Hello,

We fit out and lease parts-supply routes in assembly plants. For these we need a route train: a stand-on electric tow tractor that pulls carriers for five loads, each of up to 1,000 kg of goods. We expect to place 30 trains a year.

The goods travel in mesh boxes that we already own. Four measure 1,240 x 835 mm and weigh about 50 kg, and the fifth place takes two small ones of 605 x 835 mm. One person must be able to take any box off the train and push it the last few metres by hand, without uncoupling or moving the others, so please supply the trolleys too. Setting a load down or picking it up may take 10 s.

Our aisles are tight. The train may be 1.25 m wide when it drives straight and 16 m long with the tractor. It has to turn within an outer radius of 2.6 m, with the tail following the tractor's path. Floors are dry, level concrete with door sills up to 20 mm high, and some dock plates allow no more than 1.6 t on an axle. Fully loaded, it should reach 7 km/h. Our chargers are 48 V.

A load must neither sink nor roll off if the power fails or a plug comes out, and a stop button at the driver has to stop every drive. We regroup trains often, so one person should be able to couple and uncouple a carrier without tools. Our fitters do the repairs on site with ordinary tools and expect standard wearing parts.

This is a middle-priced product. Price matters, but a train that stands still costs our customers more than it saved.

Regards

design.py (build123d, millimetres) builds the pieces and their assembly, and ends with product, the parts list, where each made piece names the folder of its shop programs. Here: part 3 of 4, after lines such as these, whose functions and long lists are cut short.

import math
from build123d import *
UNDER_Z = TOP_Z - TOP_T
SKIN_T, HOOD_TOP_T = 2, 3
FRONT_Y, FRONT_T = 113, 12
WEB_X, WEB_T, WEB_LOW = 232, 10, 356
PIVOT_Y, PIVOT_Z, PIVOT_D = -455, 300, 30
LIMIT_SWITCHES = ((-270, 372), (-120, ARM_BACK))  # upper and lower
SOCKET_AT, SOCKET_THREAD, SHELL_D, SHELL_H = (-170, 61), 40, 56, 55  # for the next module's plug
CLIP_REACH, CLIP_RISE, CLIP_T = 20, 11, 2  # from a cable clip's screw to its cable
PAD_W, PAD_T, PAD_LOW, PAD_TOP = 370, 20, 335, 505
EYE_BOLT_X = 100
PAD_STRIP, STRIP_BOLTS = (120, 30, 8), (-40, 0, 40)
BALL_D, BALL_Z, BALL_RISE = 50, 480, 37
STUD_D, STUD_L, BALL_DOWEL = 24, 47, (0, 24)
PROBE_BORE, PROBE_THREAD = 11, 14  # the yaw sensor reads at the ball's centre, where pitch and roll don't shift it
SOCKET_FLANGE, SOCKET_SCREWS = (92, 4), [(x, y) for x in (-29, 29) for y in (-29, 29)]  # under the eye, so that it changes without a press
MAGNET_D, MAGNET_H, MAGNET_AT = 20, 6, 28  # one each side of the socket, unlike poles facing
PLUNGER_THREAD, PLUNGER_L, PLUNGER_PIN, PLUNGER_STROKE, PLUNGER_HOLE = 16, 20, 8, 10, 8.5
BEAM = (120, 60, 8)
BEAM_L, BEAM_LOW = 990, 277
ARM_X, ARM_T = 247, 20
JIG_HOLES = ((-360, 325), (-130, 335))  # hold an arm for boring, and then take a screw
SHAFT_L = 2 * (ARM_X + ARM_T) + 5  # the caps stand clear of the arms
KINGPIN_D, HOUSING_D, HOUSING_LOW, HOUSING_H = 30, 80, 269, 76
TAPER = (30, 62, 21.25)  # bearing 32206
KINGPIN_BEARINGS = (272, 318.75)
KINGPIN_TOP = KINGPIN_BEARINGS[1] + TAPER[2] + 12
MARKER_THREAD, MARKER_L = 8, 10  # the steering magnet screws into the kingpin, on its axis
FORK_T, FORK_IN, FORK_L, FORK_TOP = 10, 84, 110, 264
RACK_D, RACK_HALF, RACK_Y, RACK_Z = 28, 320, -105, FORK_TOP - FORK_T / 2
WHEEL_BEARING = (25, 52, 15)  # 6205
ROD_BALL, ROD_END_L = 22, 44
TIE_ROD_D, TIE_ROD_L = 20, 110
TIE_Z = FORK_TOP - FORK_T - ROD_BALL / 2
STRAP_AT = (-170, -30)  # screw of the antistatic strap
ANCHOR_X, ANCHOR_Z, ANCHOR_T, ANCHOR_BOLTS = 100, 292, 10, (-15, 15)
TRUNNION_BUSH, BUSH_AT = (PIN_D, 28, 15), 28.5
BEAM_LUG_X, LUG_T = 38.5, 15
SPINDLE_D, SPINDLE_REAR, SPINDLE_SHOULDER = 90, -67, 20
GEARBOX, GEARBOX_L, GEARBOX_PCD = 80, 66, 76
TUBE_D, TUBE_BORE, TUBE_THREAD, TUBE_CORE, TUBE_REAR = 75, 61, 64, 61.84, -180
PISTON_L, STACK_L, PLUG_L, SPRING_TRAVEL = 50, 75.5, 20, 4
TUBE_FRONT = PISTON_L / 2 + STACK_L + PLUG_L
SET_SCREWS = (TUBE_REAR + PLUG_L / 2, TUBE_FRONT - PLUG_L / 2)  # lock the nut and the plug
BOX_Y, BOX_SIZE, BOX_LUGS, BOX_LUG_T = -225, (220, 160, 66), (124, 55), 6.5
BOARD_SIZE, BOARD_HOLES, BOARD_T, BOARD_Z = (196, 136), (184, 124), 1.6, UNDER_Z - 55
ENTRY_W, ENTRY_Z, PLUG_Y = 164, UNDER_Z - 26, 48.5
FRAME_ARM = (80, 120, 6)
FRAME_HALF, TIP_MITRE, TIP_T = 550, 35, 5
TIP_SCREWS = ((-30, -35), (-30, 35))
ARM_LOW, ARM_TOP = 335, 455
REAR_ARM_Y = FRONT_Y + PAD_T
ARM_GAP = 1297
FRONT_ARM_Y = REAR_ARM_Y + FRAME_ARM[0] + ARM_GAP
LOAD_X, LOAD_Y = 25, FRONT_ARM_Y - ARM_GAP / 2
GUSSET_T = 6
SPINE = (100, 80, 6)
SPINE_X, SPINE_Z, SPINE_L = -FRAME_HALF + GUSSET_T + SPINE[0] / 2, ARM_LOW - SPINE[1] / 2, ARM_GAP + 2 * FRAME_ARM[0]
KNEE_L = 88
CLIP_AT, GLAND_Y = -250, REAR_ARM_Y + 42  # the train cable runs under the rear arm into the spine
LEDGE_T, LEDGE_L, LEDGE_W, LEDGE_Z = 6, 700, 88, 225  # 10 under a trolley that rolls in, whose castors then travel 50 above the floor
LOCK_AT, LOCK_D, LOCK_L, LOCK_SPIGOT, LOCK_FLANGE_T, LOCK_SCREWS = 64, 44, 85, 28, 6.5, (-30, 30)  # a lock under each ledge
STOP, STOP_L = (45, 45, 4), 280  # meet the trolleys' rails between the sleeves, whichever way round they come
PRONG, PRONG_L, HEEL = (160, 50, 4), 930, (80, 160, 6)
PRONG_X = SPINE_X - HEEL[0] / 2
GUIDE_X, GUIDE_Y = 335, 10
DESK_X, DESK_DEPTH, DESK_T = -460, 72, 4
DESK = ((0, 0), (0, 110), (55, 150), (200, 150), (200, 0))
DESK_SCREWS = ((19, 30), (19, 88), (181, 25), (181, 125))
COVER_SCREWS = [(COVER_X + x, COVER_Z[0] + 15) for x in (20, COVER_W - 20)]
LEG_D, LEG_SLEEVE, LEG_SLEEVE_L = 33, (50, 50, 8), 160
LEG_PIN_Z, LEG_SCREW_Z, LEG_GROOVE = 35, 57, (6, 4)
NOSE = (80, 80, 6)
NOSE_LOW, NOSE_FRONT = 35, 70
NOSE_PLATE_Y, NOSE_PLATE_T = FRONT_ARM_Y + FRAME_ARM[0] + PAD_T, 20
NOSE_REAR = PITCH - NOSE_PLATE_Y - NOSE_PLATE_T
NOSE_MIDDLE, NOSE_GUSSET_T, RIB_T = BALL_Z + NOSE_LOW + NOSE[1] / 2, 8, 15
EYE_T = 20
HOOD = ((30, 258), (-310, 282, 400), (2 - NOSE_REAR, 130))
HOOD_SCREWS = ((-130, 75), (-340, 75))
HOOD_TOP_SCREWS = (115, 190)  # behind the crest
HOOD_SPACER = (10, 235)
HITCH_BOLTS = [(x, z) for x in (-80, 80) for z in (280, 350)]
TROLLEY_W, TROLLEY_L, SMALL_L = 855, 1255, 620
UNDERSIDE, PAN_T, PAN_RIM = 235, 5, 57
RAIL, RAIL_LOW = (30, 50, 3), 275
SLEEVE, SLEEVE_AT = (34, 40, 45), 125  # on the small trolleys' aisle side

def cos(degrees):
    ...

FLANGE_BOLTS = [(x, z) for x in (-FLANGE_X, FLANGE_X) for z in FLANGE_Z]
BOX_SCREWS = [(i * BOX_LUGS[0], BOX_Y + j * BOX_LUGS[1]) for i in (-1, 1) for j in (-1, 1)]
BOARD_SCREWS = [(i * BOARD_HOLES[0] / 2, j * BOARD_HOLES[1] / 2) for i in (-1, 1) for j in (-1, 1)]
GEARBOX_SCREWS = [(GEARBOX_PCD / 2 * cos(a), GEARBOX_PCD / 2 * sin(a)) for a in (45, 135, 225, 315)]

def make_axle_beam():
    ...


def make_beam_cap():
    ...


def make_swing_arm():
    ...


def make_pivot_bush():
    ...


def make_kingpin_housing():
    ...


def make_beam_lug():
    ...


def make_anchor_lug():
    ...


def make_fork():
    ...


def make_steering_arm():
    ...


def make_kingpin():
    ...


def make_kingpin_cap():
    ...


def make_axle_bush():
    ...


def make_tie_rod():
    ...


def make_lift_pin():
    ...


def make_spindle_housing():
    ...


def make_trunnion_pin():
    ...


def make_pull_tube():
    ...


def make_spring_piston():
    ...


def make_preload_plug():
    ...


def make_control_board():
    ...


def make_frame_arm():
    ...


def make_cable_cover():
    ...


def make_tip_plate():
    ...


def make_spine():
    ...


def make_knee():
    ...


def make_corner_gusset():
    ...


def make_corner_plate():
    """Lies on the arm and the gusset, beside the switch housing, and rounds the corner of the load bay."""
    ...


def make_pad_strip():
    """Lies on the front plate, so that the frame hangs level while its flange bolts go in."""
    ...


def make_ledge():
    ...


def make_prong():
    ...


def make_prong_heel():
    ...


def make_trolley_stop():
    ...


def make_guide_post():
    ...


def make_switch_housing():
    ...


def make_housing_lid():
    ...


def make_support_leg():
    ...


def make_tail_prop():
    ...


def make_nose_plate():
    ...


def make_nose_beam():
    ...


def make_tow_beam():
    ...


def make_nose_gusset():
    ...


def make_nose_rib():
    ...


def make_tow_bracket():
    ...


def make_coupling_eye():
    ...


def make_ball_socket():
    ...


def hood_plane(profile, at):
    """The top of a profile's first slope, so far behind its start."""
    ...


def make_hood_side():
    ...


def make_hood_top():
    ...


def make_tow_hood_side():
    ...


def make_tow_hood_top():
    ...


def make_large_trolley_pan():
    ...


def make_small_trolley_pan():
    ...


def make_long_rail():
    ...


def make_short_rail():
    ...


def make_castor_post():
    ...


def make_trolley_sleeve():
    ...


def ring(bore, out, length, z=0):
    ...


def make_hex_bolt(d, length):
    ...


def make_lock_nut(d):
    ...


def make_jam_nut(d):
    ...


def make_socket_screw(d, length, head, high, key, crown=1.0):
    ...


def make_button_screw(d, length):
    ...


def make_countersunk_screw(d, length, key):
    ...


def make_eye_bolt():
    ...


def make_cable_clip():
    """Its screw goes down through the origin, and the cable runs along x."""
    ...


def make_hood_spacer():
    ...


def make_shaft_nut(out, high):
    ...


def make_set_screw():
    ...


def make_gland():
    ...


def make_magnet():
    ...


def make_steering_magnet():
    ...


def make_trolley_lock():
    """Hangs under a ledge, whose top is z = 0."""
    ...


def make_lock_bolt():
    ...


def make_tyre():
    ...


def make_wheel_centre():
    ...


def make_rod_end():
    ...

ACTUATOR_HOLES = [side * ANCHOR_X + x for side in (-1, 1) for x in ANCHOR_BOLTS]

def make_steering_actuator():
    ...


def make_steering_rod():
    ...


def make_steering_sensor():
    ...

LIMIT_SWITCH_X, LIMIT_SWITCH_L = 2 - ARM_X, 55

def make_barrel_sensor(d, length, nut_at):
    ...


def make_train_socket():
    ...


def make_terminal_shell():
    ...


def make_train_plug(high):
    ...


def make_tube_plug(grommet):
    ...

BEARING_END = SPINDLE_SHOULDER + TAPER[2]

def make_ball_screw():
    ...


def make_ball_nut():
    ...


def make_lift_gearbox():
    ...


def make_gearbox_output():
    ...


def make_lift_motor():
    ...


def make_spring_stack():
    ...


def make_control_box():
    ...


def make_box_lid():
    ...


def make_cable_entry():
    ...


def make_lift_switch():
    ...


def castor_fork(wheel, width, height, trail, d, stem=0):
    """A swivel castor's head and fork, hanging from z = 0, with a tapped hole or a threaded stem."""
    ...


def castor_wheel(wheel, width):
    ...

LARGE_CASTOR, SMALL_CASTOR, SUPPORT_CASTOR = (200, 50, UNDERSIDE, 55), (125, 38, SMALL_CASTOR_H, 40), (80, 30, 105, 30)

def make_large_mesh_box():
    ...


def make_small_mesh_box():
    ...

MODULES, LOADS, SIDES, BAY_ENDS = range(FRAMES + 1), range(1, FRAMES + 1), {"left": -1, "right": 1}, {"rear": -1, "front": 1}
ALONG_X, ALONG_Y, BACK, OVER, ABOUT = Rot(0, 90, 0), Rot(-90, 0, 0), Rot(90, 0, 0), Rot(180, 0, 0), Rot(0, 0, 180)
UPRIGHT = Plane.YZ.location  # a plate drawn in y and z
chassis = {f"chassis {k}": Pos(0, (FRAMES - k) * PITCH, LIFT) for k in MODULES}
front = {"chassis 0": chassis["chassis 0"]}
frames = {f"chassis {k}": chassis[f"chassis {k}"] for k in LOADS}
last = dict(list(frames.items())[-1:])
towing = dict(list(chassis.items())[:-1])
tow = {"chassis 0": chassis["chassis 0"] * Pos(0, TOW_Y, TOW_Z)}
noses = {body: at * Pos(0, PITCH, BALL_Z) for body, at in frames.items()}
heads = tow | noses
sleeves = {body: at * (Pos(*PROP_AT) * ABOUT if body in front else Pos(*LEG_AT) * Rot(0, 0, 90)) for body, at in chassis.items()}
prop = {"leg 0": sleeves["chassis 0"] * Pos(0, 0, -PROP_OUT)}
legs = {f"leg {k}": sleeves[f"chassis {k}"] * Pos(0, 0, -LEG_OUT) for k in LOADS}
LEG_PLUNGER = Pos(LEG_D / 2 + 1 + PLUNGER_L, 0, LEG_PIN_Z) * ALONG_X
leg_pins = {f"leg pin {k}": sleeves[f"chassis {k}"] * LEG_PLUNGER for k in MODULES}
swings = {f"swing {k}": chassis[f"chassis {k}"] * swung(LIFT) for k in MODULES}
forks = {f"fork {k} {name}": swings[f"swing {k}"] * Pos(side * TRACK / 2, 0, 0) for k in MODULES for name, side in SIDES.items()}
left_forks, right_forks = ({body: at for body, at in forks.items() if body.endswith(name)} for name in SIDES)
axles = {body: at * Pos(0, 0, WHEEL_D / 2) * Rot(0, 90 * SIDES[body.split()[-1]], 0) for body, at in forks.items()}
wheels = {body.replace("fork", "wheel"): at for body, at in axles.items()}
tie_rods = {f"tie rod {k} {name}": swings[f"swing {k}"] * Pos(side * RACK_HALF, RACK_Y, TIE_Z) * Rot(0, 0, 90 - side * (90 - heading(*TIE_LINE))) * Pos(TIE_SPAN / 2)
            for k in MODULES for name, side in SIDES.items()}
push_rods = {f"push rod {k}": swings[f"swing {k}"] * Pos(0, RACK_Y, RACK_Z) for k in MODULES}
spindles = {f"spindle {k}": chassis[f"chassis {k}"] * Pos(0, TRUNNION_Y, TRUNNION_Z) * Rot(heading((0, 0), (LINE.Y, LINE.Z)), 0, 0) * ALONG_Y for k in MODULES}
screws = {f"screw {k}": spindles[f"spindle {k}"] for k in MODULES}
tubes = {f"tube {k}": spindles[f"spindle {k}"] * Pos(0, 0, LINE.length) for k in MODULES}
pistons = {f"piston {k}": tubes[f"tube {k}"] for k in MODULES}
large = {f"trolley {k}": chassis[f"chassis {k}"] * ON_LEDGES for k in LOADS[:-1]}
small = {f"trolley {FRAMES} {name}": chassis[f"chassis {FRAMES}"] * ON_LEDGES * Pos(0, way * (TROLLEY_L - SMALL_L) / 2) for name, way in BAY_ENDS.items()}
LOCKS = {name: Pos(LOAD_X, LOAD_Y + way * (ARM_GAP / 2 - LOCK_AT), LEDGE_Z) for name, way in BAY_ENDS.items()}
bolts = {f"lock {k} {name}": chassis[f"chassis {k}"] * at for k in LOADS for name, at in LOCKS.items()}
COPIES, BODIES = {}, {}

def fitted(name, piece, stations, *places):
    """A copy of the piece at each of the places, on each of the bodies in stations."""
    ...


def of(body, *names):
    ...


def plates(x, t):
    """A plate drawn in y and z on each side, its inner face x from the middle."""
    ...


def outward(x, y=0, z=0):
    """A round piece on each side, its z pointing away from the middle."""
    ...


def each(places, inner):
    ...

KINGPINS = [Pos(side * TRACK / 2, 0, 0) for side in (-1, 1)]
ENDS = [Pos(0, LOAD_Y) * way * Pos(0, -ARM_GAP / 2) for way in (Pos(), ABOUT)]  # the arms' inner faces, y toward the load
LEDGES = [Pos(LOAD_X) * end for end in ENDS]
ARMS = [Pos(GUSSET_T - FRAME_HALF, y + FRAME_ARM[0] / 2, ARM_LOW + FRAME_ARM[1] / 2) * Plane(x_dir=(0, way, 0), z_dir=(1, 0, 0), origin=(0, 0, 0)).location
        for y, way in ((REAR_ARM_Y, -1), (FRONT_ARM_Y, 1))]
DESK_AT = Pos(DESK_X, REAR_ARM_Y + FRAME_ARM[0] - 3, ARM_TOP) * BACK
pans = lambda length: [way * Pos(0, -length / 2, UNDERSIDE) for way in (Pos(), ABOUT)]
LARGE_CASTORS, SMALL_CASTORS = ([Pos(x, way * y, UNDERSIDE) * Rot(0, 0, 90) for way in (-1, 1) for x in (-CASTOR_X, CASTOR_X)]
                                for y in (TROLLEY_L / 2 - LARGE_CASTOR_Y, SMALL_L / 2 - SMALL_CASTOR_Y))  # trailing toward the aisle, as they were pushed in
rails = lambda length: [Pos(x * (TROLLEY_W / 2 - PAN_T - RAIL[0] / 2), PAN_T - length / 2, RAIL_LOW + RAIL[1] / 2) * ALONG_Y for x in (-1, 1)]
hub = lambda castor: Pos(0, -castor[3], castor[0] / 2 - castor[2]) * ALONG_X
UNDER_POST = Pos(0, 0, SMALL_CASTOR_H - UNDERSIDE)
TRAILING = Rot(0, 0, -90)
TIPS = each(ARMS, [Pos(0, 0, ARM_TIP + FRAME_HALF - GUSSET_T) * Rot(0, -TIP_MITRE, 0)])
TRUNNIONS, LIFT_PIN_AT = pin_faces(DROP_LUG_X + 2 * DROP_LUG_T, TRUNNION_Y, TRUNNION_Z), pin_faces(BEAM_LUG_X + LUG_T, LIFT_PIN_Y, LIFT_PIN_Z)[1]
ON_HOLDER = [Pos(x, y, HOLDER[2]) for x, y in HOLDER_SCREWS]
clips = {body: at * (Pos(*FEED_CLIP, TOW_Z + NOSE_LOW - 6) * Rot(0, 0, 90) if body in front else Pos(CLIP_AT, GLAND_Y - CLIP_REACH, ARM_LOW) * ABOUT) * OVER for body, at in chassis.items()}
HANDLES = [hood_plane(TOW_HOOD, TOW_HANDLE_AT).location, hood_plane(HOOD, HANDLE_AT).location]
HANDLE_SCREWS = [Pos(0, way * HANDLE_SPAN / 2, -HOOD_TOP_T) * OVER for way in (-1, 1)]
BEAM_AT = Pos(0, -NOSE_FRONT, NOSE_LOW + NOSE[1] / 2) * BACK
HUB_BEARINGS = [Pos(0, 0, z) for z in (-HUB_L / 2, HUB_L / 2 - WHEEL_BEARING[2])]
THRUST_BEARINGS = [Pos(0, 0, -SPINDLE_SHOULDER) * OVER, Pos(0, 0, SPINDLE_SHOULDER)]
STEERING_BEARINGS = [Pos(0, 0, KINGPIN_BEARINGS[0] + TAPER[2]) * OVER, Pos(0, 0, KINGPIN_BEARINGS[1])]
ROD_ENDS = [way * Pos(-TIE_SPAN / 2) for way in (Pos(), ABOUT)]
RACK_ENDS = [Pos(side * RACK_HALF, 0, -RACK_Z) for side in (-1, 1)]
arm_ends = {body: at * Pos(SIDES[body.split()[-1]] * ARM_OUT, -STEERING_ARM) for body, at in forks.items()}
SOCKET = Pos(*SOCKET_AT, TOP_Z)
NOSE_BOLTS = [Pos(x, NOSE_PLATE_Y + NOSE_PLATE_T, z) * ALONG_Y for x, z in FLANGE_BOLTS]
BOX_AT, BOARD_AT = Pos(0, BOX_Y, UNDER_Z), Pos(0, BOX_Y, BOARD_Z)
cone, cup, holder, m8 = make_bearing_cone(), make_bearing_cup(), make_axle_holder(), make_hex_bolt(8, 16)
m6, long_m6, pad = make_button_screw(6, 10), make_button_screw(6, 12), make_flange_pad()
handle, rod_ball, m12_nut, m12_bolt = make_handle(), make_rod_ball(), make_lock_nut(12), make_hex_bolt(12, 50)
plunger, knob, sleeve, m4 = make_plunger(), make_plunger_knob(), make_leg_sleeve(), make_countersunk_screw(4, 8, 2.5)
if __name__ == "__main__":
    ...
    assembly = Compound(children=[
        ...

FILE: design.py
        *fitted("Cap screw", make_countersunk_screw(10, 25, 6), chassis, *outward(SHAFT_L / 2 + 8, PIVOT_Y, PIVOT_Z)),  # Cap screw
        *fitted("Trunnion pin", make_trunnion_pin(), chassis, *TRUNNIONS),  # Trunnion pin
        *fitted("Trunnion holder", holder, chassis, *TRUNNIONS),  # Trunnion holder
        *fitted("Holder screw", m8, chassis, *each(TRUNNIONS, ON_HOLDER)),  # Holder screw
        *fitted("Limit switch", make_barrel_sensor(12, LIMIT_SWITCH_L, -WEB_X - LIMIT_SWITCH_X), chassis, *[Pos(LIMIT_SWITCH_X, y, z) * ALONG_X for y, z in LIMIT_SWITCHES]),  # Limit switch
        *fitted("Control box", make_control_box(), chassis, BOX_AT),  # Control box
        *fitted("Box lid", make_box_lid(), chassis, BOX_AT),  # Box lid
        *fitted("Cable entry", make_cable_entry(), chassis, BOX_AT * Pos(0, BOX_SIZE[1] / 2, ENTRY_Z - UNDER_Z) * ALONG_Y),  # Cable entry
        *fitted("Control board", make_control_board(), chassis, BOARD_AT),  # Control board
        *fitted("Board screw", make_socket_screw(4, 8, 8, 3.1, 2.5, 0.7), chassis, *[BOARD_AT * Pos(x, y, BOARD_T) for x, y in BOARD_SCREWS]),  # Board screw
        *fitted("Box screw", long_m6, chassis, *[Pos(x, y, UNDER_Z - BOX_LUG_T) * OVER for x, y in BOX_SCREWS]),  # Box screw
        *fitted("Train socket", make_train_socket(), chassis, SOCKET),  # Train socket
        *fitted("Terminal shell", make_terminal_shell(), chassis, Pos(*SOCKET_AT, UNDER_Z)),  # Terminal shell
        *fitted("Train plug", make_train_plug(68), towing, SOCKET),  # Train plug
        *fitted("End plug", make_train_plug(34), last, SOCKET),  # End plug
        *fitted("Flange bolt", make_hex_bolt(16, 30), chassis, *[Pos(x, FRONT_Y - FRONT_T, z) * BACK for x, z in FLANGE_BOLTS]),  # Flange bolt
        *fitted("Cable clip", make_cable_clip(), clips),  # Cable clip
        *fitted("Clip screw", m6, clips, Pos(0, 0, CLIP_T)),  # Clip screw

        *fitted("Axle beam", make_axle_beam(), swings, Pos(-BEAM_L / 2, 0, BEAM_LOW + BEAM[1] / 2) * UPRIGHT),  # Axle beam
        *fitted("Beam cap", make_beam_cap(), swings, *outward(BEAM_L / 2, 0, BEAM_LOW + BEAM[1] / 2)),  # Beam cap
        *fitted("Swing arm", make_swing_arm(), swings, *plates(ARM_X, ARM_T)),  # Swing arm
        *fitted("Jig screw", make_button_screw(8, 12), swings, *[place for y, z in JIG_HOLES for place in outward(ARM_X + ARM_T, y, z)]),  # Jig screw
        *fitted("Pivot bush", make_pivot_bush(), swings, *outward(ARM_X, PIVOT_Y, PIVOT_Z)),  # Pivot bush
        *fitted("Strap screw", make_button_screw(5, 8), swings, Pos(*STRAP_AT, BEAM_LOW) * OVER),  # Strap screw
        *fitted("Kingpin housing", make_kingpin_housing(), swings, *each(KINGPINS, [Pos(0, 0, HOUSING_LOW)])),  # Kingpin housing
        *fitted("Beam lug", make_beam_lug(), swings, *plates(BEAM_LUG_X, LUG_T)),  # Beam lug
        *fitted("Anchor lug", make_anchor_lug(), swings, *[Pos(side * ANCHOR_X, RACK_Y, ANCHOR_Z) for side in (-1, 1)]),  # Anchor lug
        *fitted("Anchor bolt", make_hex_bolt(10, 25), swings, *[Pos(x, RACK_Y, ANCHOR_Z + ANCHOR_T) for x in ACTUATOR_HOLES]),  # Anchor bolt
        *fitted("Kingpin cup", cup, swings, *each(KINGPINS, STEERING_BEARINGS)),  # Kingpin cup
        *fitted("Steering sensor", make_steering_sensor(), swings, KINGPINS[0] * Pos(0, 0, HOUSING_LOW + HOUSING_H)),  # Steering sensor
        *fitted("Kingpin cap", make_kingpin_cap(), swings, KINGPINS[1] * Pos(0, 0, HOUSING_LOW + HOUSING_H)),  # Kingpin cap
        *fitted("Lift pin", make_lift_pin(), swings, LIFT_PIN_AT),  # Lift pin
        *fitted("Lift pin holder", holder, swings, LIFT_PIN_AT),  # Lift pin holder
        *fitted("Keeper screw", m8, swings, *each([LIFT_PIN_AT], ON_HOLDER)),  # Keeper screw

        *fitted("Fork", make_fork(), forks),  # Fork
        *fitted("Steering arm", make_steering_arm(), {body: at * Pos(0, 0, FORK_TOP - FORK_T / 2) * Rot(0, 180 * (body in left_forks), 0) for body, at in forks.items()}, Pos(0, 0, -FORK_T / 2)),  # Steering arm
        *fitted("Kingpin", make_kingpin(), forks, Pos(0, 0, FORK_TOP)),  # Kingpin
        *fitted("Kingpin cone", cone, forks, *STEERING_BEARINGS),  # Kingpin cone
        *fitted("Kingpin nut", make_shaft_nut(44, 10.9), forks, Pos(0, 0, KINGPIN_BEARINGS[1] + TAPER[2])),  # Kingpin nut
        *fitted("Steering magnet", make_steering_magnet(), left_forks, Pos(0, 0, KINGPIN_TOP)),  # Steering magnet
        *fitted("Axle bush", make_axle_bush(), axles, Pos(), OVER),  # Axle bush
        *fitted("Wheel inner ring", ring(WHEEL_BEARING[0], 33.6, WHEEL_BEARING[2]), axles, *HUB_BEARINGS),  # Wheel inner ring
        *fitted("Axle bolt", make_hex_bolt(16, 130), axles, Pos(0, 0, FORK_IN / 2 + FORK_T)),  # Axle bolt
        *fitted("Axle nut", make_lock_nut(16), axles, OVER * Pos(0, 0, FORK_IN / 2 + FORK_T)),  # Axle nut
        *fitted("Wheel outer ring", ring(33.6, *WHEEL_BEARING[1:]), wheels, *HUB_BEARINGS),  # Wheel outer ring
        *fitted("Wheel centre", make_wheel_centre(), wheels),  # Wheel centre
        *fitted("Tyre", make_tyre(), wheels),  # Tyre
        *fitted("Rod end ball", rod_ball, arm_ends, Pos(0, 0, TIE_Z)),  # Rod end ball
        *fitted("Push rod ball", rod_ball, push_rods, *each(RACK_ENDS, [Pos(0, 0, TIE_Z)])),  # Push rod ball
        *fitted("Short arm bolt", m12_bolt, arm_ends, Pos(0, 0, FORK_TOP)),  # Short arm bolt
        *fitted("Push rod bolt", m12_bolt, push_rods, *each(RACK_ENDS, [Pos(0, 0, FORK_TOP)])),  # Push rod bolt
        *fitted("Push rod nut", m12_nut, push_rods, *each(RACK_ENDS, [Pos(0, 0, TIE_Z - ROD_BALL / 2) * OVER])),  # Push rod nut
        *fitted("Arm nut", m12_nut, arm_ends, Pos(0, 0, TIE_Z - ROD_BALL / 2) * OVER),  # Arm nut
        *fitted("Tie rod", make_tie_rod(), tie_rods, ALONG_X),  # Tie rod
        *fitted("Rod end", make_rod_end(), tie_rods, *ROD_ENDS),  # Rod end
        *fitted("Jam nut", make_jam_nut(12), tie_rods, *outward(TIE_ROD_L / 2)),  # Jam nut
        *fitted("Steering actuator", make_steering_actuator(), swings, Pos(0, RACK_Y, RACK_Z)),  # Steering actuator
        *fitted("Steering push rod", make_steering_rod(), push_rods),  # Steering push rod

        *fitted("Spindle housing", make_spindle_housing(), spindles),  # Spindle housing
        *fitted("Trunnion bush", ring(*TRUNNION_BUSH), spindles, *outward(BUSH_AT)),  # Trunnion bush
        *fitted("Thrust cup", cup, spindles, *THRUST_BEARINGS),  # Thrust cup
        *fitted("Lift gearbox", make_lift_gearbox(), spindles),  # Lift gearbox
        *fitted("Lift motor", make_lift_motor(), spindles, Pos(-GEARBOX / 2, 0, SPINDLE_REAR - GEARBOX_L / 2) * Rot(0, -90, 0)),  # Lift motor
        *fitted("Gearbox screw", make_socket_screw(6, 80, 10, 6, 5), spindles, *[Pos(x, y, SPINDLE_REAR - GEARBOX_L) * OVER for x, y in GEARBOX_SCREWS]),  # Gearbox screw
        *fitted("Gearbox output", make_gearbox_output(), screws),  # Gearbox output
        *fitted("Ball screw", make_ball_screw(), screws),  # Ball screw
        *fitted("Thrust cone", cone, screws, *THRUST_BEARINGS),  # Thrust cone
        *fitted("Thrust nut", make_shaft_nut(45, 20), screws, Pos(0, 0, -BEARING_END) * OVER),  # Thrust nut
        *fitted("Ball nut", make_ball_nut(), tubes, Pos(0, 0, TUBE_REAR)),  # Ball nut
        *fitted("Pull tube", make_pull_tube(), tubes),  # Pull tube
        *fitted("Disc spring stack", make_spring_stack(), tubes, Pos(0, 0, PISTON_L / 2)),  # Disc spring stack
        *fitted("Preload plug", make_preload_plug(), tubes, Pos(0, 0, TUBE_FRONT - PLUG_L)),  # Preload plug
        *fitted("Set screw", make_set_screw(), tubes, *[Pos(0, TUBE_THREAD / 2 + 4.96, z) * ALONG_Y for z in SET_SCREWS]),  # Set screw
        *fitted("Spring piston", make_spring_piston(), pistons),  # Spring piston

        *fitted("Rear pad", pad, chassis, Pos(0, REAR_ARM_Y) * BACK),  # Rear pad
        *fitted("Front pad", pad, frames, Pos(0, NOSE_PLATE_Y) * BACK),  # Front pad
        *fitted("Eye bolt", make_eye_bolt(), frames, *[Pos(x, REAR_ARM_Y - PAD_T / 2, PAD_TOP) for x in (-EYE_BOLT_X, EYE_BOLT_X)]),  # Eye bolt
        *fitted("Pad strip", make_pad_strip(), frames, Pos(0, REAR_ARM_Y - PAD_T / 2, PAD_TOP)),  # Pad strip
        *fitted("Strip bolt", make_hex_bolt(8, 20), frames, *[Pos(x, REAR_ARM_Y - PAD_T / 2, PAD_TOP + PAD_STRIP[2]) for x in STRIP_BOLTS]),  # Strip bolt
        *fitted("Frame arm", make_frame_arm(), frames, *ARMS),  # Frame arm
        *fitted("Tip plate", make_tip_plate(), frames, *TIPS),  # Tip plate
        *fitted("Tip screw", m4, frames, *each(TIPS, [Pos(x, y, TIP_T) for x, y in TIP_SCREWS])),  # Tip screw
        *fitted("Cable cover", make_cable_cover(), frames),  # Cable cover
        *fitted("Cover screw", m6, frames, *[Pos(x, FRONT_ARM_Y - SKIN_T, z) * BACK for x, z in COVER_SCREWS]),  # Cover screw
        *fitted("Spine", make_spine(), frames, Pos(SPINE_X, REAR_ARM_Y, SPINE_Z) * ALONG_Y),  # Spine
        *fitted("Blank plug", make_tube_plug(False), frames, Pos(SPINE_X, REAR_ARM_Y, SPINE_Z) * BACK),  # Blank plug
        *fitted("Spine plug", make_tube_plug(True), frames, Pos(SPINE_X, REAR_ARM_Y + SPINE_L, SPINE_Z) * ALONG_Y),  # Spine plug

        *fitted("Trolley stop", make_trolley_stop(), frames, *[Pos(SPINE_X + (SPINE[0] + STOP[0]) / 2, LOAD_Y + (way * (TROLLEY_L - SMALL_L) - STOP_L) / 2, SPINE_Z) * ALONG_Y for way in (-1, 1)]),  # Trolley stop
        *fitted("Knee", make_knee(), frames, *[Pos(SPINE_X) * end * Plane((0, 0, ARM_LOW + KNEE_L * cos(45)), (0, 1, 1), (0, 1, -1)).location for end in ENDS]),  # Knee
        *fitted("Corner gusset", make_corner_gusset(), frames, *[Pos(GUSSET_T / 2 - FRAME_HALF) * end * Pos(-GUSSET_T / 2, -FRAME_ARM[0]) * UPRIGHT for end in ENDS]),  # Corner gusset
        *fitted("Corner plate", make_corner_plate(), frames, Pos(-FRAME_HALF, FRONT_ARM_Y - ARM_GAP, ARM_TOP), Pos(-FRAME_HALF, FRONT_ARM_Y, ARM_TOP + GUSSET_T) * OVER),  # Corner plate
        *fitted("Ledge", make_ledge(), frames, *LEDGES),  # Ledge
        *fitted("Trolley lock", make_trolley_lock(), frames, *LOCKS.values()),  # Trolley lock
        *fitted("Lock bolt", make_lock_bolt(), bolts),  # Lock bolt
        *fitted("Lock screw", long_m6, frames, *each(LOCKS.values(), [Pos(x, 0, -LEDGE_T - LOCK_FLANGE_T) * OVER for x in LOCK_SCREWS])),  # Lock screw
        *fitted("Prong heel", make_prong_heel(), last, Pos(SPINE_X, LOAD_Y, LEDGE_Z)),  # Prong heel
        *fitted("Prong", make_prong(), last, Pos(PRONG_X, LOAD_Y, LEDGE_Z - PRONG[1] / 2) * UPRIGHT),  # Prong
        *fitted("Guide post", make_guide_post(), frames, *[Pos(x, y + FRAME_ARM[0] - 4, ARM_TOP) * BACK for x, y in ((GUIDE_X, REAR_ARM_Y), (GUIDE_X, FRONT_ARM_Y), (DESK_X, FRONT_ARM_Y))]),  # Guide post
        *fitted("Switch housing", make_switch_housing(), frames, DESK_AT),  # Switch housing
        *fitted("Housing lid", make_housing_lid(), frames, DESK_AT * Pos(0, 0, DESK_DEPTH)),  # Housing lid
        *fitted("Lid screw", make_button_screw(4, 6), frames, *[DESK_AT * Pos(x, z, DESK_DEPTH + SKIN_T) for x, z in DESK_SCREWS]),  # Lid screw
        *fitted("Lift switch", make_lift_switch(), frames, DESK_AT * Pos(DESK[-1][0], 60, 35) * ALONG_X),  # Lift switch
        *fitted("Switch nut", ring(22, 30, 6), frames, DESK_AT * Pos(DESK[-1][0] - DESK_T - 6, 60, 35) * ALONG_X),  # Switch nut
        *fitted("Leg sleeve", sleeve, {body: sleeves[body] for body in frames}),  # Leg sleeve
        *fitted("Prop sleeve", sleeve, {body: sleeves[body] for body in front}),  # Prop sleeve
        *fitted("Leg screw", make_socket_screw(5, 12, 8.5, 5, 4), sleeves, Pos(0, LEG_SLEEVE[1] / 2, LEG_SCREW_Z) * ALONG_Y),  # Leg screw
        *fitted("Leg plunger", plunger, sleeves, LEG_PLUNGER),  # Leg plunger
        *fitted("Plunger nut", make_jam_nut(PLUNGER_THREAD), sleeves, Pos(LEG_SLEEVE[0] / 2, 0, LEG_PIN_Z) * ALONG_X),  # Plunger nut
        *fitted("Leg knob", knob, leg_pins),  # Leg knob
        *fitted("Tail prop", make_tail_prop(), prop),  # Tail prop
        *fitted("Support leg", make_support_leg(), legs),  # Support leg
        *fitted("Support castor", castor_fork(*SUPPORT_CASTOR, 12, 18), legs, TRAILING),  # Support castor
        *fitted("Support wheel", castor_wheel(*SUPPORT_CASTOR[:2]), legs, TRAILING * hub(SUPPORT_CASTOR)),  # Support wheel

        *fitted("Nose plate", make_nose_plate(), frames, Pos(0, NOSE_PLATE_Y + NOSE_PLATE_T) * BACK),  # Nose plate
        *fitted("Nose washer", ring(17, 30, 3), frames, *NOSE_BOLTS),  # Nose washer
        *fitted("Nose bolt", make_hex_bolt(16, 40), frames, *each(NOSE_BOLTS, [Pos(0, 0, 3)])),  # Nose bolt
        *fitted("Cable gland", make_gland(), frames, Pos(0, NOSE_PLATE_Y, NOSE_MIDDLE) * BACK, Pos(SPINE_X + SPINE[0] / 2, GLAND_Y, SPINE_Z) * ALONG_X),  # Cable gland
        *fitted("Nose beam", make_nose_beam(), noses, BEAM_AT),  # Nose beam
        *fitted("Nose gusset", make_nose_gusset(), noses, Pos(0, -NOSE_REAR, NOSE_LOW - NOSE_GUSSET_T)),  # Nose gusset
        *fitted("Nose rib", make_nose_rib(), noses, Pos(-RIB_T / 2, -NOSE_REAR, NOSE_LOW - NOSE_GUSSET_T) * UPRIGHT),  # Nose rib
        *fitted("Hood side", make_hood_side(), noses, *plates(NOSE[0] / 2, SKIN_T)),  # Hood side
        *fitted("Hood top", make_hood_top(), noses),  # Hood top
        *fitted("Hood top screw", m6, noses, *[hood_plane(HOOD[1:], at).location for at in HOOD_TOP_SCREWS]),  # Hood top screw
        *fitted("Hood spacer", make_hood_spacer(), noses, Pos(0, *HOOD_SPACER) * ALONG_X),  # Hood spacer
        *fitted("Spacer screw", m6, noses, *outward(NOSE[0] / 2 + SKIN_T, *HOOD_SPACER)),  # Spacer screw
        *fitted("Tow beam", make_tow_beam(), tow, BEAM_AT),  # Tow beam
        *fitted("Tow bracket", make_tow_bracket(), front, Pos(0, REAR_ARM_Y)),  # Tow bracket
        *fitted("Tow hood side", make_tow_hood_side(), tow, *plates(NOSE[0] / 2, SKIN_T)),  # Tow hood side
        *fitted("Tow hood top", make_tow_hood_top(), tow),  # Tow hood top
        *fitted("Handle", handle, {body: at * HANDLES[body in noses] for body, at in heads.items()}),  # Handle
        *fitted("Handle screw", m6, {body: at * HANDLES[body in noses] for body, at in heads.items()}, *HANDLE_SCREWS),  # Handle screw
        *fitted("Hood screw", m6, heads, *[place for y, z in HOOD_SCREWS for place in outward(NOSE[0] / 2 + SKIN_T, y, z)]),  # Hood screw
        *fitted("Coupling eye", make_coupling_eye(), heads, Pos(0, 0, NOSE_LOW - EYE_T)),  # Coupling eye
        *fitted("Ball socket", make_ball_socket(), heads),  # Ball socket
        *fitted("Socket screw", make_button_screw(5, 12), heads, *[Pos(x, y, NOSE_LOW - EYE_T - SOCKET_FLANGE[1]) * OVER for x, y in SOCKET_SCREWS]),  # Socket screw
        *fitted("Yaw magnet", make_magnet(), heads, *outward(MAGNET_AT)),  # Yaw magnet

        *fitted("Large trolley pan", make_large_trolley_pan(), large, *pans(TROLLEY_L)),  # Large trolley pan
        *fitted("Long rail", make_long_rail(), large, *rails(TROLLEY_L)),  # Long rail
        *fitted("Large castor", castor_fork(*LARGE_CASTOR, 16), large, *LARGE_CASTORS),  # Large castor
        *fitted("Large castor wheel", castor_wheel(*LARGE_CASTOR[:2]), large, *each(LARGE_CASTORS, [hub(LARGE_CASTOR)])),  # Large castor wheel
        *fitted("Short castor bolt", make_hex_bolt(16, 25), large, *each(LARGE_CASTORS, [Pos(0, 0, PAN_T)])),  # Short castor bolt
        *fitted("Large mesh box", make_large_mesh_box(), large, Pos(0, 0, RAIL_LOW + RAIL[1])),  # Large mesh box
        *fitted("Small trolley pan", make_small_trolley_pan(), small, *pans(SMALL_L)),  # Small trolley pan
        *fitted("Short rail", make_short_rail(), small, *rails(SMALL_L)),  # Short rail
        *fitted("Trolley sleeve", make_trolley_sleeve(), small, *[Pos((TROLLEY_W + SLEEVE[1]) / 2 - PAN_T, way * (SMALL_L / 2 - SLEEVE_AT), RAIL_LOW + (RAIL[1] - SLEEVE[2]) / 2) for way in (-1, 1)]),  # Trolley sleeve
        *fitted("Castor post", make_castor_post(), small, *each(SMALL_CASTORS, [UNDER_POST])),  # Castor post
        *fitted("Small castor", castor_fork(*SMALL_CASTOR, 16), small, *each(SMALL_CASTORS, [UNDER_POST])),  # Small castor
        *fitted("Small castor wheel", castor_wheel(*SMALL_CASTOR[:2]), small, *each(SMALL_CASTORS, [UNDER_POST * hub(SMALL_CASTOR)])),  # Small castor wheel
        *fitted("Long castor bolt", make_hex_bolt(16, 100), small, *each(SMALL_CASTORS, [Pos(0, 0, PAN_T)])),  # Long castor bolt
        *fitted("Small mesh box", make_small_mesh_box(), small, Pos(0, 0, RAIL_LOW + RAIL[1])),  # Small mesh box
    ])

    GREY, RED, BLACK, ZINC = "#33363b paint", "#e8320f paint", "black plastic", "zinc steel"
    S235, S355, DC01, C45, ALLOY = "mild steel S235", "structural steel S355", "steel DC01", "steel C45", "alloy steel 42CrMo4"

    def made(material, finish, *names, folder=None, **more):
        return {name: {"folder": folder or name.lower().replace(" ", "_"), "material": material, "finish": finish, **more} for name in names}

    def standard(size, *names):
        return {name: {"bought": size, "finish": ZINC} for name in names}

    def unit(what, name, finish, material, grams, *threads, **more):
        return {name: {"bought": what, "finish": finish, "material": material, "grams": grams, **({"threads": list(threads)} if threads else {}), **more}}

    def thread(male, d, pitch, start, end):
        ends = [list(p) if isinstance(p, tuple) else [0, 0, p] for p in (start, end)]
        return {"male": male, "d": d, "pitch": pitch, "from": ends[0], "to": ends[1]}

    TRACTOR = "stand-on electric tow tractor 48 V, 8 t, with slow setting 4 km/h that the train can hold by CAN, battery, train socket 80 A, drive motor 4.5 kW and steering motor 300 W"
    TAPERED = "tapered roller bearing 32206, 30 x 62 x 21.25, with sealing ring"
    STEEP = "tapered roller bearing 32206 B, steep angle, 30 x 62 x 21.25"
    ROAD_WHEEL = "wheel 250 x 60, polyurethane on cast iron, 900 kg"
    ROD_END = "rod end M12 with two spacers of 3, maintenance-free"
    ACTUATOR = "ball screw steering actuator with through rod, 48 V 300 W, 3 kN, 86 mm/s, stroke 248, with brake and encoder"
    GEAR_MOTOR = "gear motor 48 V 216 W, 3000 rpm, with brake and encoder, bevel-planetary gearbox 180:1, 100 N m, with hollow output"
    BALL_SCREW = "ball screw 40 x 10, 125 kN static, with machined end, and nut with wipers and a threaded nose M64x2"
    TRAIN_PLUGS = "M40x1.5, 2 x 80 A and 8 signal poles, IP67"
    ENCLOSURE = "die-cast enclosure 220 x 160 x 71, IP65, with sealed lid and captive screws"
    SWITCH = "rotary lift switch 22 mm, 24 V, with ring nut and a block of through terminals for 48 V"
    PLUNGER = "index plunger M16x1.5, hardened pin 8, stroke 10, spring-loaded, with red knob"
    LOCK = "solenoid bolt lock 48 V 30 W, hardened bolt 16, stroke 30, pushed out by its spring, with a volt-free contact that closes at full stroke"
    pieces = (
        made(S235, GREY, "Top plate", "Seat wall", "Seat ring", "Latch guard", "Apron", "Ledge", "Trolley stop", "Guide post", "Switch housing", "Tow bracket", "Tow hood top")
        | made(S355, GREY, "Hitch plate", "Hitch shelf", "Hitch rib", "Web", "Front plate", "Cross tube", "Drop lug", "Lug doubler", "Seat plate", "Latch post", "Latch", "Axle beam", "Beam cap", "Swing arm",
               "Kingpin housing", "Beam lug", "Anchor lug", "Fork", "Steering arm", "Frame arm", "Tip plate", "Spine", "Knee", "Corner gusset", "Corner plate", "Prong heel", "Prong",
               "Nose plate", "Nose beam", "Nose gusset", "Nose rib", "Tow beam", "Coupling eye")
        | made(S355, GREY, "Leg sleeve", "Prop sleeve", folder="leg_sleeve", threads=[thread(False, PLUNGER_THREAD, 1.5, *[(LEG_SLEEVE[0] / 2 - x, 0, LEG_PIN_Z) for x in (0, LEG_SLEEVE[2])])])
        | made(S355, "blackened steel", "Support leg", "Tail prop") | made(S235, ZINC, "Pad strip")
        | made("stainless steel 316", "steel", "Coupling ball", threads=[thread(True, STUD_D, 3, -BALL_RISE - 10, -BALL_RISE - STUD_L)])  # lets the magnets' field through
        | made(S355, GREY, "Rear pad", "Front pad", folder="flange_pad")
        | made(ALLOY, GREY, "Kingpin")
        | made(DC01, RED, "Left cowl", "Right cowl", "Hood side", "Cable cover") | made(S235, RED, "Hood top")
        | made(DC01, GREY, "Housing lid", "Tow hood side")
        | made(S235, "black paint", "Handle")
        | made("aluminium 5052-H32", "#cfd2d6 paint", "Tread plate")
        | made("hardened shaft steel", "steel", "Pivot shaft")
        | made(C45, ZINC, "Shaft cap", "Axle bush", "Spring piston")
        | made(C45, "blackened steel", "Spindle housing", "Tie rod")
        | made(ALLOY, "blackened steel", "Lift pin", "Trunnion pin")
        | made(S355, "blackened steel", "Pull tube", threads=[thread(False, TUBE_THREAD, 2, TUBE_REAR, TUBE_REAR + PLUG_L), thread(False, TUBE_THREAD, 2, TUBE_FRONT, TUBE_FRONT - PLUG_L)])
        | made(C45, ZINC, "Preload plug", threads=[thread(True, TUBE_THREAD, 2, 0, PLUG_L)])
        | made("phosphor bronze", "bronze", "Ball socket")
        | made("aluminium 6061-T6", "black anodised aluminium", "Kingpin cap")
        | made("FR4", "green plastic", "Control board")
        | made(S355, "#b9c4c8 paint", "Large trolley pan", "Small trolley pan")
        | made(S235, "#b9c4c8 paint", "Long rail", "Short rail", "Castor post", "Trolley sleeve")
        | standard("ISO7380 M6x10", "Apron screw", "Cowl screw", "Skirt screw", "Handle screw", "Hood screw", "Hood top screw", "Guard screw", "Cover screw", "Clip screw", "Spacer screw")
        | standard("ISO7380 M6x12", "Box screw", "Lock screw") | standard("ISO7380 M8x12", "Jig screw") | standard("ISO4762 M8x10", "Deck screw") | standard("ISO4017 M8x20", "Strip bolt")
        | standard("ISO4762 M5x12", "Leg screw") | standard("ISO4017 M8x16", "Keeper screw", "Holder screw") | standard("ISO2338 6x16", "Ball dowel") | standard("ISO2338 8x32", "Stop dowel")
        | standard("ISO4017 M10x25", "Anchor bolt") | standard("ISO4017 M10x100", "Shaft bolt") | standard("ISO7040 M10", "Shaft nut") | standard("ISO4035 M16x1.5", "Plunger nut")
        | standard("ISO7380 M4x6", "Lid screw") | standard("ISO7380 M5x8", "Strap screw") | standard("ISO7380 M5x12", "Socket screw") | standard("ISO10642 M4x8", "Tread screw", "Tip screw")
        | standard("ISO7045 M4x8", "Board screw") | standard("ISO10642 M10x25", "Cap screw")
        | standard("ISO4762 M6x80", "Gearbox screw") | standard("ISO4017 M12x30", "Hitch bolt")
        | standard("ISO4017 M12x50", "Short arm bolt", "Push rod bolt") | standard("ISO4017 M16x30", "Flange bolt")
        | standard("ISO4017 M16x40", "Nose bolt") | standard("ISO7089 M16", "Nose washer") | standard("ISO4026 M5x5", "Set screw")
        | standard("ISO4017 M16x130", "Axle bolt") | standard("ISO4017 M16x25", "Short castor bolt") | standard("ISO4017 M16x100", "Long castor bolt")
        | standard("ISO7040 M12", "Arm nut", "Push rod nut") | standard("ISO7040 M16", "Axle nut") | standard("ISO7040 M24", "Ball stud nut") | standard("ISO4035 M12", "Jam nut")
        | standard("MAGNET 20x6", "Yaw magnet") | standard("BEARING 6205", "Wheel inner ring", "Wheel outer ring")
        | unit(TRACTOR, "Tractor body", RED, "steel", 900000, *[thread(False, 12, 1.75, (x, 0, z), (x, 25, z)) for x, z in HITCH_BOLTS])
        | unit(TRACTOR, "Tractor dash", "#1e2022 plastic", "ABS", 25000) | unit(TRACTOR, "Tractor lamp", "#ffb020 plastic", "PC", 40)
        | unit(TRACTOR, "Tractor drive unit", GREY, "cast iron", 55000) | unit(TRACTOR, "Tractor wheel", "#2a2a2a plastic", "polyurethane", 6000)
        | unit(TRACTOR, "Console", "#55595e plastic", "ABS", 900) | unit(TRACTOR, "Tractor socket", BLACK, "PA6", 300)
        | unit("shoulder screw ISO 7379 20 x 16, M16, 12.9", "Latch bolt", "blackened steel", "steel", 140, thread(True, 16, 2, 0, -22))
        | unit("pack of shim washers 16.5 x 40, 0.1 to 1 thick", "Latch shim", "steel", "steel", 16) | unit("pack of shim rings DIN 988 30 x 42", "Pivot shim", "steel", "steel", 14)
        | unit(PLUNGER, "Latch plunger", "blackened steel", "steel", 45, thread(True, PLUNGER_THREAD, 1.5, 0, -PLUNGER_L)) | unit(PLUNGER, "Latch knob", "#e8320f plastic", "steel", 30)
        | unit(PLUNGER, "Leg plunger", "blackened steel", "steel", 45, thread(True, PLUNGER_THREAD, 1.5, 0, -PLUNGER_L)) | unit(PLUNGER, "Leg knob", "#e8320f plastic", "steel", 30)
        | unit(LOCK, "Trolley lock", ZINC, "steel", 850) | unit(LOCK, "Lock bolt", "steel", "steel", 115)
        | unit("inductive limit switch M12x1 with lock nut, range 4 mm, 12 V", "Limit switch", "chrome", "brass", 30, thread(True, 12, 1, 0, 45))
        | unit("Hall angle probe M12x1, two analogue channels, 12 V", "Yaw sensor", "chrome", "brass", 45, thread(True, 12, 1, -BALL_RISE - STUD_L, PROBE_THREAD - 2 - BALL_RISE - STUD_L))
        | unit("Hall angle sensor in a bearing cap 62, two channels, 12 V", "Steering sensor", "black anodised aluminium", "aluminium", 140)
        | unit("screw-in position marker M8 for Hall angle sensors, magnetised across its diameter", "Steering magnet", "black anodised aluminium", "aluminium", 6,
               thread(True, MARKER_THREAD, 1.25, 0, -MARKER_L))
        | unit(ENCLOSURE, "Box lid", "#8a8f94 paint", "aluminium", 300) | unit(ENCLOSURE, "Control box", "#8a8f94 paint", "aluminium", 950,
               *[thread(False, 4, 0.7, (x, y, BOARD_Z - UNDER_Z), (x, y, BOARD_Z - UNDER_Z - 8)) for x, y in BOARD_SCREWS])
        | unit("cable entry plate with 9 grommets and strain relief, IP65", "Cable entry", "black rubber", "rubber EPDM", 60)
        | unit(TAPERED, "Kingpin cup", "steel", "steel", 110) | unit(TAPERED, "Kingpin cone", "steel", "steel", 175)
        | unit(STEEP, "Thrust cup", "steel", "steel", 110) | unit(STEEP, "Thrust cone", "steel", "steel", 175)
        | unit("self-locking shaft nut GUK M30x1.5", "Kingpin nut", "steel", "steel", 55, thread(False, 30, 1.5, 0, 10.9))
        | unit("precision lock nut M30x1.5, 45 x 20, locked by axial screws, 160 kN", "Thrust nut", "steel", "steel", 130, thread(False, 30, 1.5, 0, 20))
        | unit("PTFE-lined steel bush 25 x 28 x 15, ISO 3547", "Trunnion bush", "steel", "steel", 14)
        | unit("PTFE-lined steel bush with flange, 30 x 34 x 16", "Pivot bush", "steel", "steel", 33)
        | unit("cable gland M25x1.5", "Cable gland", BLACK, "PA6", 20, thread(True, 25, 1.5, 0, -10))
        | unit("ribbed tube plug 100 x 80 with cable grommet", "Spine plug", BLACK, "LDPE", 40) | unit("ribbed tube plug 100 x 80", "Blank plug", BLACK, "LDPE", 40)
        | unit("rubber-lined cable clip DIN 3016, 16 x 15", "Cable clip", ZINC, "steel", 14)
        | unit("hexagon spacer M6 x 80, tapped at both ends", "Hood spacer", ZINC, "steel", 48, *[thread(False, 6, 1, way * NOSE[0] / 2, way * (NOSE[0] / 2 - 12)) for way in (-1, 1)])
        | unit(f"socket {TRAIN_PLUGS}", "Train socket", ZINC, "brass", 260, thread(True, SOCKET_THREAD, 1.5, 0, -22), thread(True, SOCKET_THREAD, 1.5, 4, 20))
        | unit("terminal shell M40x1.5 with two studs of 100 A and four cable grips, IP67", "Terminal shell", BLACK, "PA6", 150, thread(False, SOCKET_THREAD, 1.5, 0, -18))
        | unit(f"keyed plug {TRAIN_PLUGS}, with cable grip", "Train plug", BLACK, "PA6", 120, thread(False, SOCKET_THREAD, 1.5, 6, 20))
        | unit(f"end plug {TRAIN_PLUGS}, with loop bridge and 120 ohm", "End plug", BLACK, "PA6", 40, thread(False, SOCKET_THREAD, 1.5, 6, 20))
        | unit("axle holder DIN 15058 20 x 5", "Trunnion holder", ZINC, "steel", 42) | unit("axle holder DIN 15058 20 x 5", "Lift pin holder", ZINC, "steel", 42)
        | unit(ROAD_WHEEL, "Wheel centre", "#2b2c2e paint", "cast iron", 4500) | unit(ROAD_WHEEL, "Tyre", "#b8281e plastic", "polyurethane", 1600)
        | unit(ROD_END, "Rod end", ZINC, "steel", 75, thread(True, 12, 1.75, (26, 0, 0), (ROD_END_L + 20, 0, 0))) | unit(ROD_END, "Rod end ball", "steel", "steel", 35)
        | unit(ACTUATOR, "Steering actuator", "#25272a paint", "aluminium", 5200,
               *[thread(False, 10, 1.5, (x, 0, ANCHOR_Z - RACK_Z), (x, 0, ANCHOR_Z - RACK_Z - 17)) for x in ACTUATOR_HOLES])
        | unit(ACTUATOR, "Steering push rod", "chrome", "steel", 2900) | unit(ROD_END, "Push rod ball", "steel", "steel", 35)
        | unit(GEAR_MOTOR, "Lift gearbox", "#25272a paint", "aluminium", 1700) | unit(GEAR_MOTOR, "Lift motor", "#25272a paint", "steel", 3400)
        | unit(GEAR_MOTOR, "Gearbox output", "steel", "steel", 250)
        | unit(BALL_SCREW, "Ball screw", "steel", "steel", 2000, thread(True, 30, 1.5, -BEARING_END, SPINDLE_REAR + 1))
        | unit(BALL_SCREW, "Ball nut", "steel", "steel", 1700, thread(True, TUBE_THREAD, 2, 0, PLUG_L))
        | unit("disc spring stack DIN 2093, 60 x 30.5 x 3.5, 5 nested x 4, 76 long free, 118 kN flat", "Disc spring stack", "blackened steel", "spring steel", 1150)
        | unit("eye bolt DIN 580 M10", "Eye bolt", ZINC, "steel", 110, thread(True, 10, 1.5, 0, -17))
        | unit(SWITCH, "Lift switch", BLACK, "PA6", 80, thread(True, 22, 1.5, 0, -12)) | unit("ring nut M22x1.5", "Switch nut", BLACK, "PA6", 3, thread(False, 22, 1.5, 0, 6))
        | unit("swivel castor 80 with stem M12, 150 kg", "Support castor", ZINC, "steel", 450, thread(True, 12, 1.75, 0, 18))
        | unit("swivel castor 80 with stem M12, 150 kg", "Support wheel", "#55606a plastic", "PA6", 130)
        | unit("swivel castor 200 x 50 with brake, polyamide", "Large castor", ZINC, "steel", 1700, thread(False, 16, 2, 0, -21))
        | unit("swivel castor 200 x 50 with brake, polyamide", "Large castor wheel", "#eeeee6 plastic", "PA6", 900)
        | unit("swivel castor 125 x 38 with brake, polyamide", "Small castor", ZINC, "steel", 800, thread(False, 16, 2, 0, -21))
        | unit("swivel castor 125 x 38 with brake, polyamide", "Small castor wheel", "#eeeee6 plastic", "PA6", 300)
        | unit("half-height mesh box 1240 x 835", "Large mesh box", "#9a9d92 paint", "steel", 50000, prop=True)
        | unit("mesh box 605 x 835", "Small mesh box", "#9a9d92 paint", "steel", 28000, prop=True)
    )

    def joined(kind, *pairs):
        """In every body, each copy of the first piece with its own copy of the second."""
        return [[a, second[i * len(second) // len(first)], kind] for one, other in pairs for body in BODIES
                for first, second in [(of(body, one), of(body, other))] if second for i, a in enumerate(first)]

    # Welds are MAG fillets; the steering arms are butt-welded from both sides, and the hoods' seams are TIG.
    # Webs are bored first, and welded on a mandrel through both bores. The bores for pivot bushes, lift pin and trunnion pins are reamed in line after welding.
    # Screws, pins and sensors in tapped holes go in with medium thread locker. No screw is undone to uncouple: the knob is pulled, and the latch swings.
    joins = joined(
        "weld", ("Hitch shelf", "Hitch plate"), ("Hitch rib", "Hitch shelf"), ("Hitch rib", "Hitch plate"), ("Latch post", "Hitch shelf"), ("Latch post", "Hitch plate"),
        ("Web", "Top plate"), ("Web", "Front plate"), ("Web", "Cross tube"), ("Front plate", "Top plate"), ("Drop lug", "Cross tube"), ("Drop lug", "Top plate"),
        ("Seat plate", "Top plate"), ("Seat wall", "Seat plate"), ("Seat wall", "Front plate"), ("Latch post", "Seat plate"), ("Latch post", "Front plate"),
        ("Seat ring", "Seat plate"), ("Prop sleeve", "Cross tube"), ("Lug doubler", "Drop lug"),
        ("Beam cap", "Axle beam"), ("Swing arm", "Axle beam"), ("Kingpin housing", "Axle beam"), ("Beam lug", "Axle beam"), ("Anchor lug", "Axle beam"), ("Kingpin", "Fork"),
        ("Steering arm", "Fork"), ("Trolley stop", "Spine"), ("Nose rib", "Nose plate"), ("Nose rib", "Nose gusset"),
        ("Frame arm", "Spine"), ("Tip plate", "Frame arm"), ("Knee", "Frame arm"), ("Knee", "Spine"), ("Corner gusset", "Frame arm"), ("Corner gusset", "Spine"),
        ("Corner plate", "Frame arm"), ("Corner plate", "Corner gusset"),
        ("Ledge", "Frame arm"), ("Prong heel", "Spine"), ("Prong", "Prong heel"), ("Rear pad", "Frame arm"), ("Switch housing", "Frame arm"),
        ("Nose beam", "Nose plate"), ("Nose gusset", "Nose plate"), ("Nose gusset", "Nose beam"), ("Coupling eye", "Nose beam"),
        ("Hood side", "Hood top"), ("Tow beam", "Rear pad"), ("Tow bracket", "Rear pad"), ("Tow bracket", "Tow beam"),
        ("Coupling eye", "Tow beam"), ("Tow hood side", "Tow hood top"),
    ) + joined(
        "press", ("Pivot bush", "Swing arm"), ("Kingpin cup", "Kingpin housing"), ("Steering sensor", "Kingpin housing"),
        ("Wheel outer ring", "Wheel centre"), ("Thrust cup", "Spindle housing"), ("Cable entry", "Control box"), ("Trunnion bush", "Spindle housing"), ("Spine plug", "Spine"),
        ("Blank plug", "Spine"), ("Ball dowel", "Coupling ball"), ("Stop dowel", "Latch post"),
    ) + joined("glue", ("Yaw magnet", "Ball socket"))
    joins += [[*of(body, "Kingpin cap"), of(body, "Kingpin housing")[1], "press"] for body in swings]

    def put(copies, way=None, travel=60, frame=Pos()):
        """A step of the order; its way counts in the given frame."""
        return {"put": copies} | ({"from": toward(frame, *way), "travel": travel} if way else {})

    def group(name, *steps):
        return {"group": name, "steps": list(steps)}

    def toward(frame, x, y, z):
        return [round(v, 12) for v in (frame * Pos(x, y, z)).position - frame.position]

    def point(frame, x=0, y=0, z=0):
        return [round(v, 9) for v in (frame * Pos(x, y, z)).position]

    LEFT, RIGHT, BEHIND, AHEAD, BELOW, ABOVE = (-1, 0, 0), (1, 0, 0), (0, -1, 0), (0, 1, 0), (0, 0, -1), (0, 0, 1)

    def from_sides(copies, travel, ways=(LEFT, RIGHT), frame=Pos()):
        """The left half of the copies, then the right half."""
        half = len(copies) // 2
        return [put(some, way, travel, frame) for some, way in zip((copies[:half], copies[half:]), ways)]

    def from_holder(holders, screws, faces):
        """Each axle holder drops into its pin's slot, and is screwed to the lug."""
        return [step for k, (plate, face) in enumerate(zip(holders, faces)) for step in (put([plate], AHEAD, 10, face), put(screws[2 * k:2 * k + 2], ABOVE, 20, face))]

    def fork_order(k, side):
        body, wheel, swing, axle = f"fork {k} {side}", f"wheel {k} {side}", swings[f"swing {k}"], axles[f"fork {k} {side}"]
        bearings = list(zip(of(body, "Wheel inner ring"), of(wheel, "Wheel outer ring")))
        return [
            group(wheel, put(of(wheel, "Wheel centre", "Tyre")), put(bearings[0], BELOW, 20, axle), put(bearings[1], ABOVE, 20, axle),
                  *from_sides(of(body, "Axle bush"), 40, (ABOVE, BELOW), axle)),
            group(body, put(of(body, "Fork")), put(of(body, "Steering arm"), BEHIND, 10, swing), put(of(body, "Kingpin"), ABOVE, 15, swing), put([f"@{wheel}"], BELOW, 160, swing),
                  put(of(body, "Axle bolt"), ABOVE, 135, axle), put(of(body, "Axle nut"), BELOW, 25, axle))]

    def tie_order(k, side):
        body, at = f"tie rod {k} {side}", tie_rods[f"tie rod {k} {side}"]
        inner = of(f"push rod {k}", "Push rod ball")[side == "right"]
        ends = zip(of(body, "Rod end"), (inner, *of(f"fork {k} {side}", "Rod end ball")))
        return group(body, put(of(body, "Tie rod")), *from_sides(of(body, "Jam nut"), 10, frame=at), *[put(end, way, 30, at) for end, way in zip(ends, (LEFT, RIGHT))])

    def swing_order(k):
        body, left, right, rod, at = f"swing {k}", f"fork {k} left", f"fork {k} right", f"push rod {k}", swings[f"swing {k}"]
        both = lambda *names: of(left, *names) + of(right, *names)
        bearings, jig_screws = list(zip(of(body, "Kingpin cup"), both("Kingpin cone"))), of(body, "Jig screw")
        return [
            *fork_order(k, "left"), *fork_order(k, "right"), tie_order(k, "left"), tie_order(k, "right"),
            group(body, put(of(body, "Axle beam")), *from_sides(of(body, "Beam lug"), BEAM_L / 2), *from_sides(of(body, "Swing arm"), BEAM_L / 2 - ARM_X + 10),
                  *from_sides(of(body, "Beam cap"), 10), put(of(body, "Kingpin housing"), ABOVE, 80, at),
                  put(of(body, "Anchor lug"), BEHIND, 10, at), *from_sides(of(body, "Pivot bush"), 25, (RIGHT, LEFT)),
                  put(of(body, "Strap screw"), BELOW, 15, at), *from_sides(jig_screws[::2] + jig_screws[1::2], 15),
                  *[put(rings, way, 30, at) for rings, way in zip(bearings, (BELOW, ABOVE) * 2)],
                  put([f"@{left}"], BELOW, 90, at), put([f"@{right}"], BELOW, 90, at), put(both("Kingpin nut"), ABOVE, 15, at), put(of(left, "Steering magnet"), ABOVE, 15, at),
                  put(of(body, "Steering sensor", "Kingpin cap"), ABOVE, 20, at),
                  put(of(body, "Steering actuator") + of(rod, "Steering push rod"), BELOW, 160, at), put(of(body, "Anchor bolt"), ABOVE, 30, at),
                  *[put([f"@tie rod {k} {side}"], BELOW, 60, at) for side in SIDES],
                  put(both("Short arm bolt") + of(rod, "Push rod bolt"), ABOVE, 55, at), put(both("Arm nut") + of(rod, "Push rod nut"), BELOW, 25, at))]

    def spindle_order(k):
        body, screw, tube, at = f"spindle {k}", f"screw {k}", f"tube {k}", spindles[f"spindle {k}"]
        return group(
            body, put(of(body, "Spindle housing")), *from_sides(of(body, "Trunnion bush"), 20),
            *[put(rings, way, 75, at) for rings, way in zip(zip(of(body, "Thrust cup"), of(screw, "Thrust cone")), (BELOW, ABOVE))],
            put(of(screw, "Ball screw") + of(tube, "Ball nut"), ABOVE, 200, at), put(of(screw, "Thrust nut"), BELOW, 80, at),
            put(of(body, "Lift gearbox", "Lift motor") + of(screw, "Gearbox output"), BELOW, 60, at), put(of(body, "Gearbox screw"), BELOW, 85, at),
            put(of(tube, "Pull tube"), ABOVE, 80, at), put(of(f"piston {k}", "Spring piston"), ABOVE, 155, at), put(of(tube, "Disc spring stack"), ABOVE, 105, at),
            put(of(tube, "Preload plug"), ABOVE, 25, at), put(of(tube, "Set screw"), AHEAD, 10, at))

    def head_order(k, hood):
        """The rest of a nose or towing arm, once its beam stands; and its hood."""
        own = lambda *names: of(f"chassis {k}", *names)
        lid = HANDLES[k > 0]
        spacer = [put(own("Hood spacer"), AHEAD, 40), *from_sides(own("Spacer screw"), 15)] if k else []
        return ([put(own("Coupling eye"), BELOW, 10), put(own("Ball socket"), BELOW, 40), put(own("Socket screw"), BELOW, 20), *from_sides(own("Yaw magnet"), 15)],
                group(f"hood {k}", put(own(f"{hood} top")), *from_sides(own(f"{hood} side"), 10), put(own("Handle"), ABOVE, 10, lid), put(own("Handle screw"), BELOW, 15, lid),
                      *[put([screw], ABOVE, 15, hood_plane(HOOD[1:], 0).location) for screw in own("Hood top screw")], *spacer))

    def leg_order(k):
        own, at = lambda *names: of(f"chassis {k}", *names), sleeves[f"chassis {k}"]
        return [put(of(f"leg {k}", "Support leg", "Tail prop"), BELOW, 285), put(own("Leg screw"), AHEAD, 15, at), put(own("Plunger nut"), RIGHT, 10, at),
                put(own("Leg plunger") + of(f"leg pin {k}", "Leg knob"), RIGHT, 35, at)]

    def ball_order(body):
        own = lambda *names: of(body, *names)
        return (group(f"ball of {body}", put(own("Coupling ball")), put(own("Ball dowel"), BELOW, 10)),
                [put([f"@ball of {body}"], ABOVE, 70), put(own("Ball stud nut"), BELOW, 35), put(own("Yaw sensor"), BELOW, 90)])
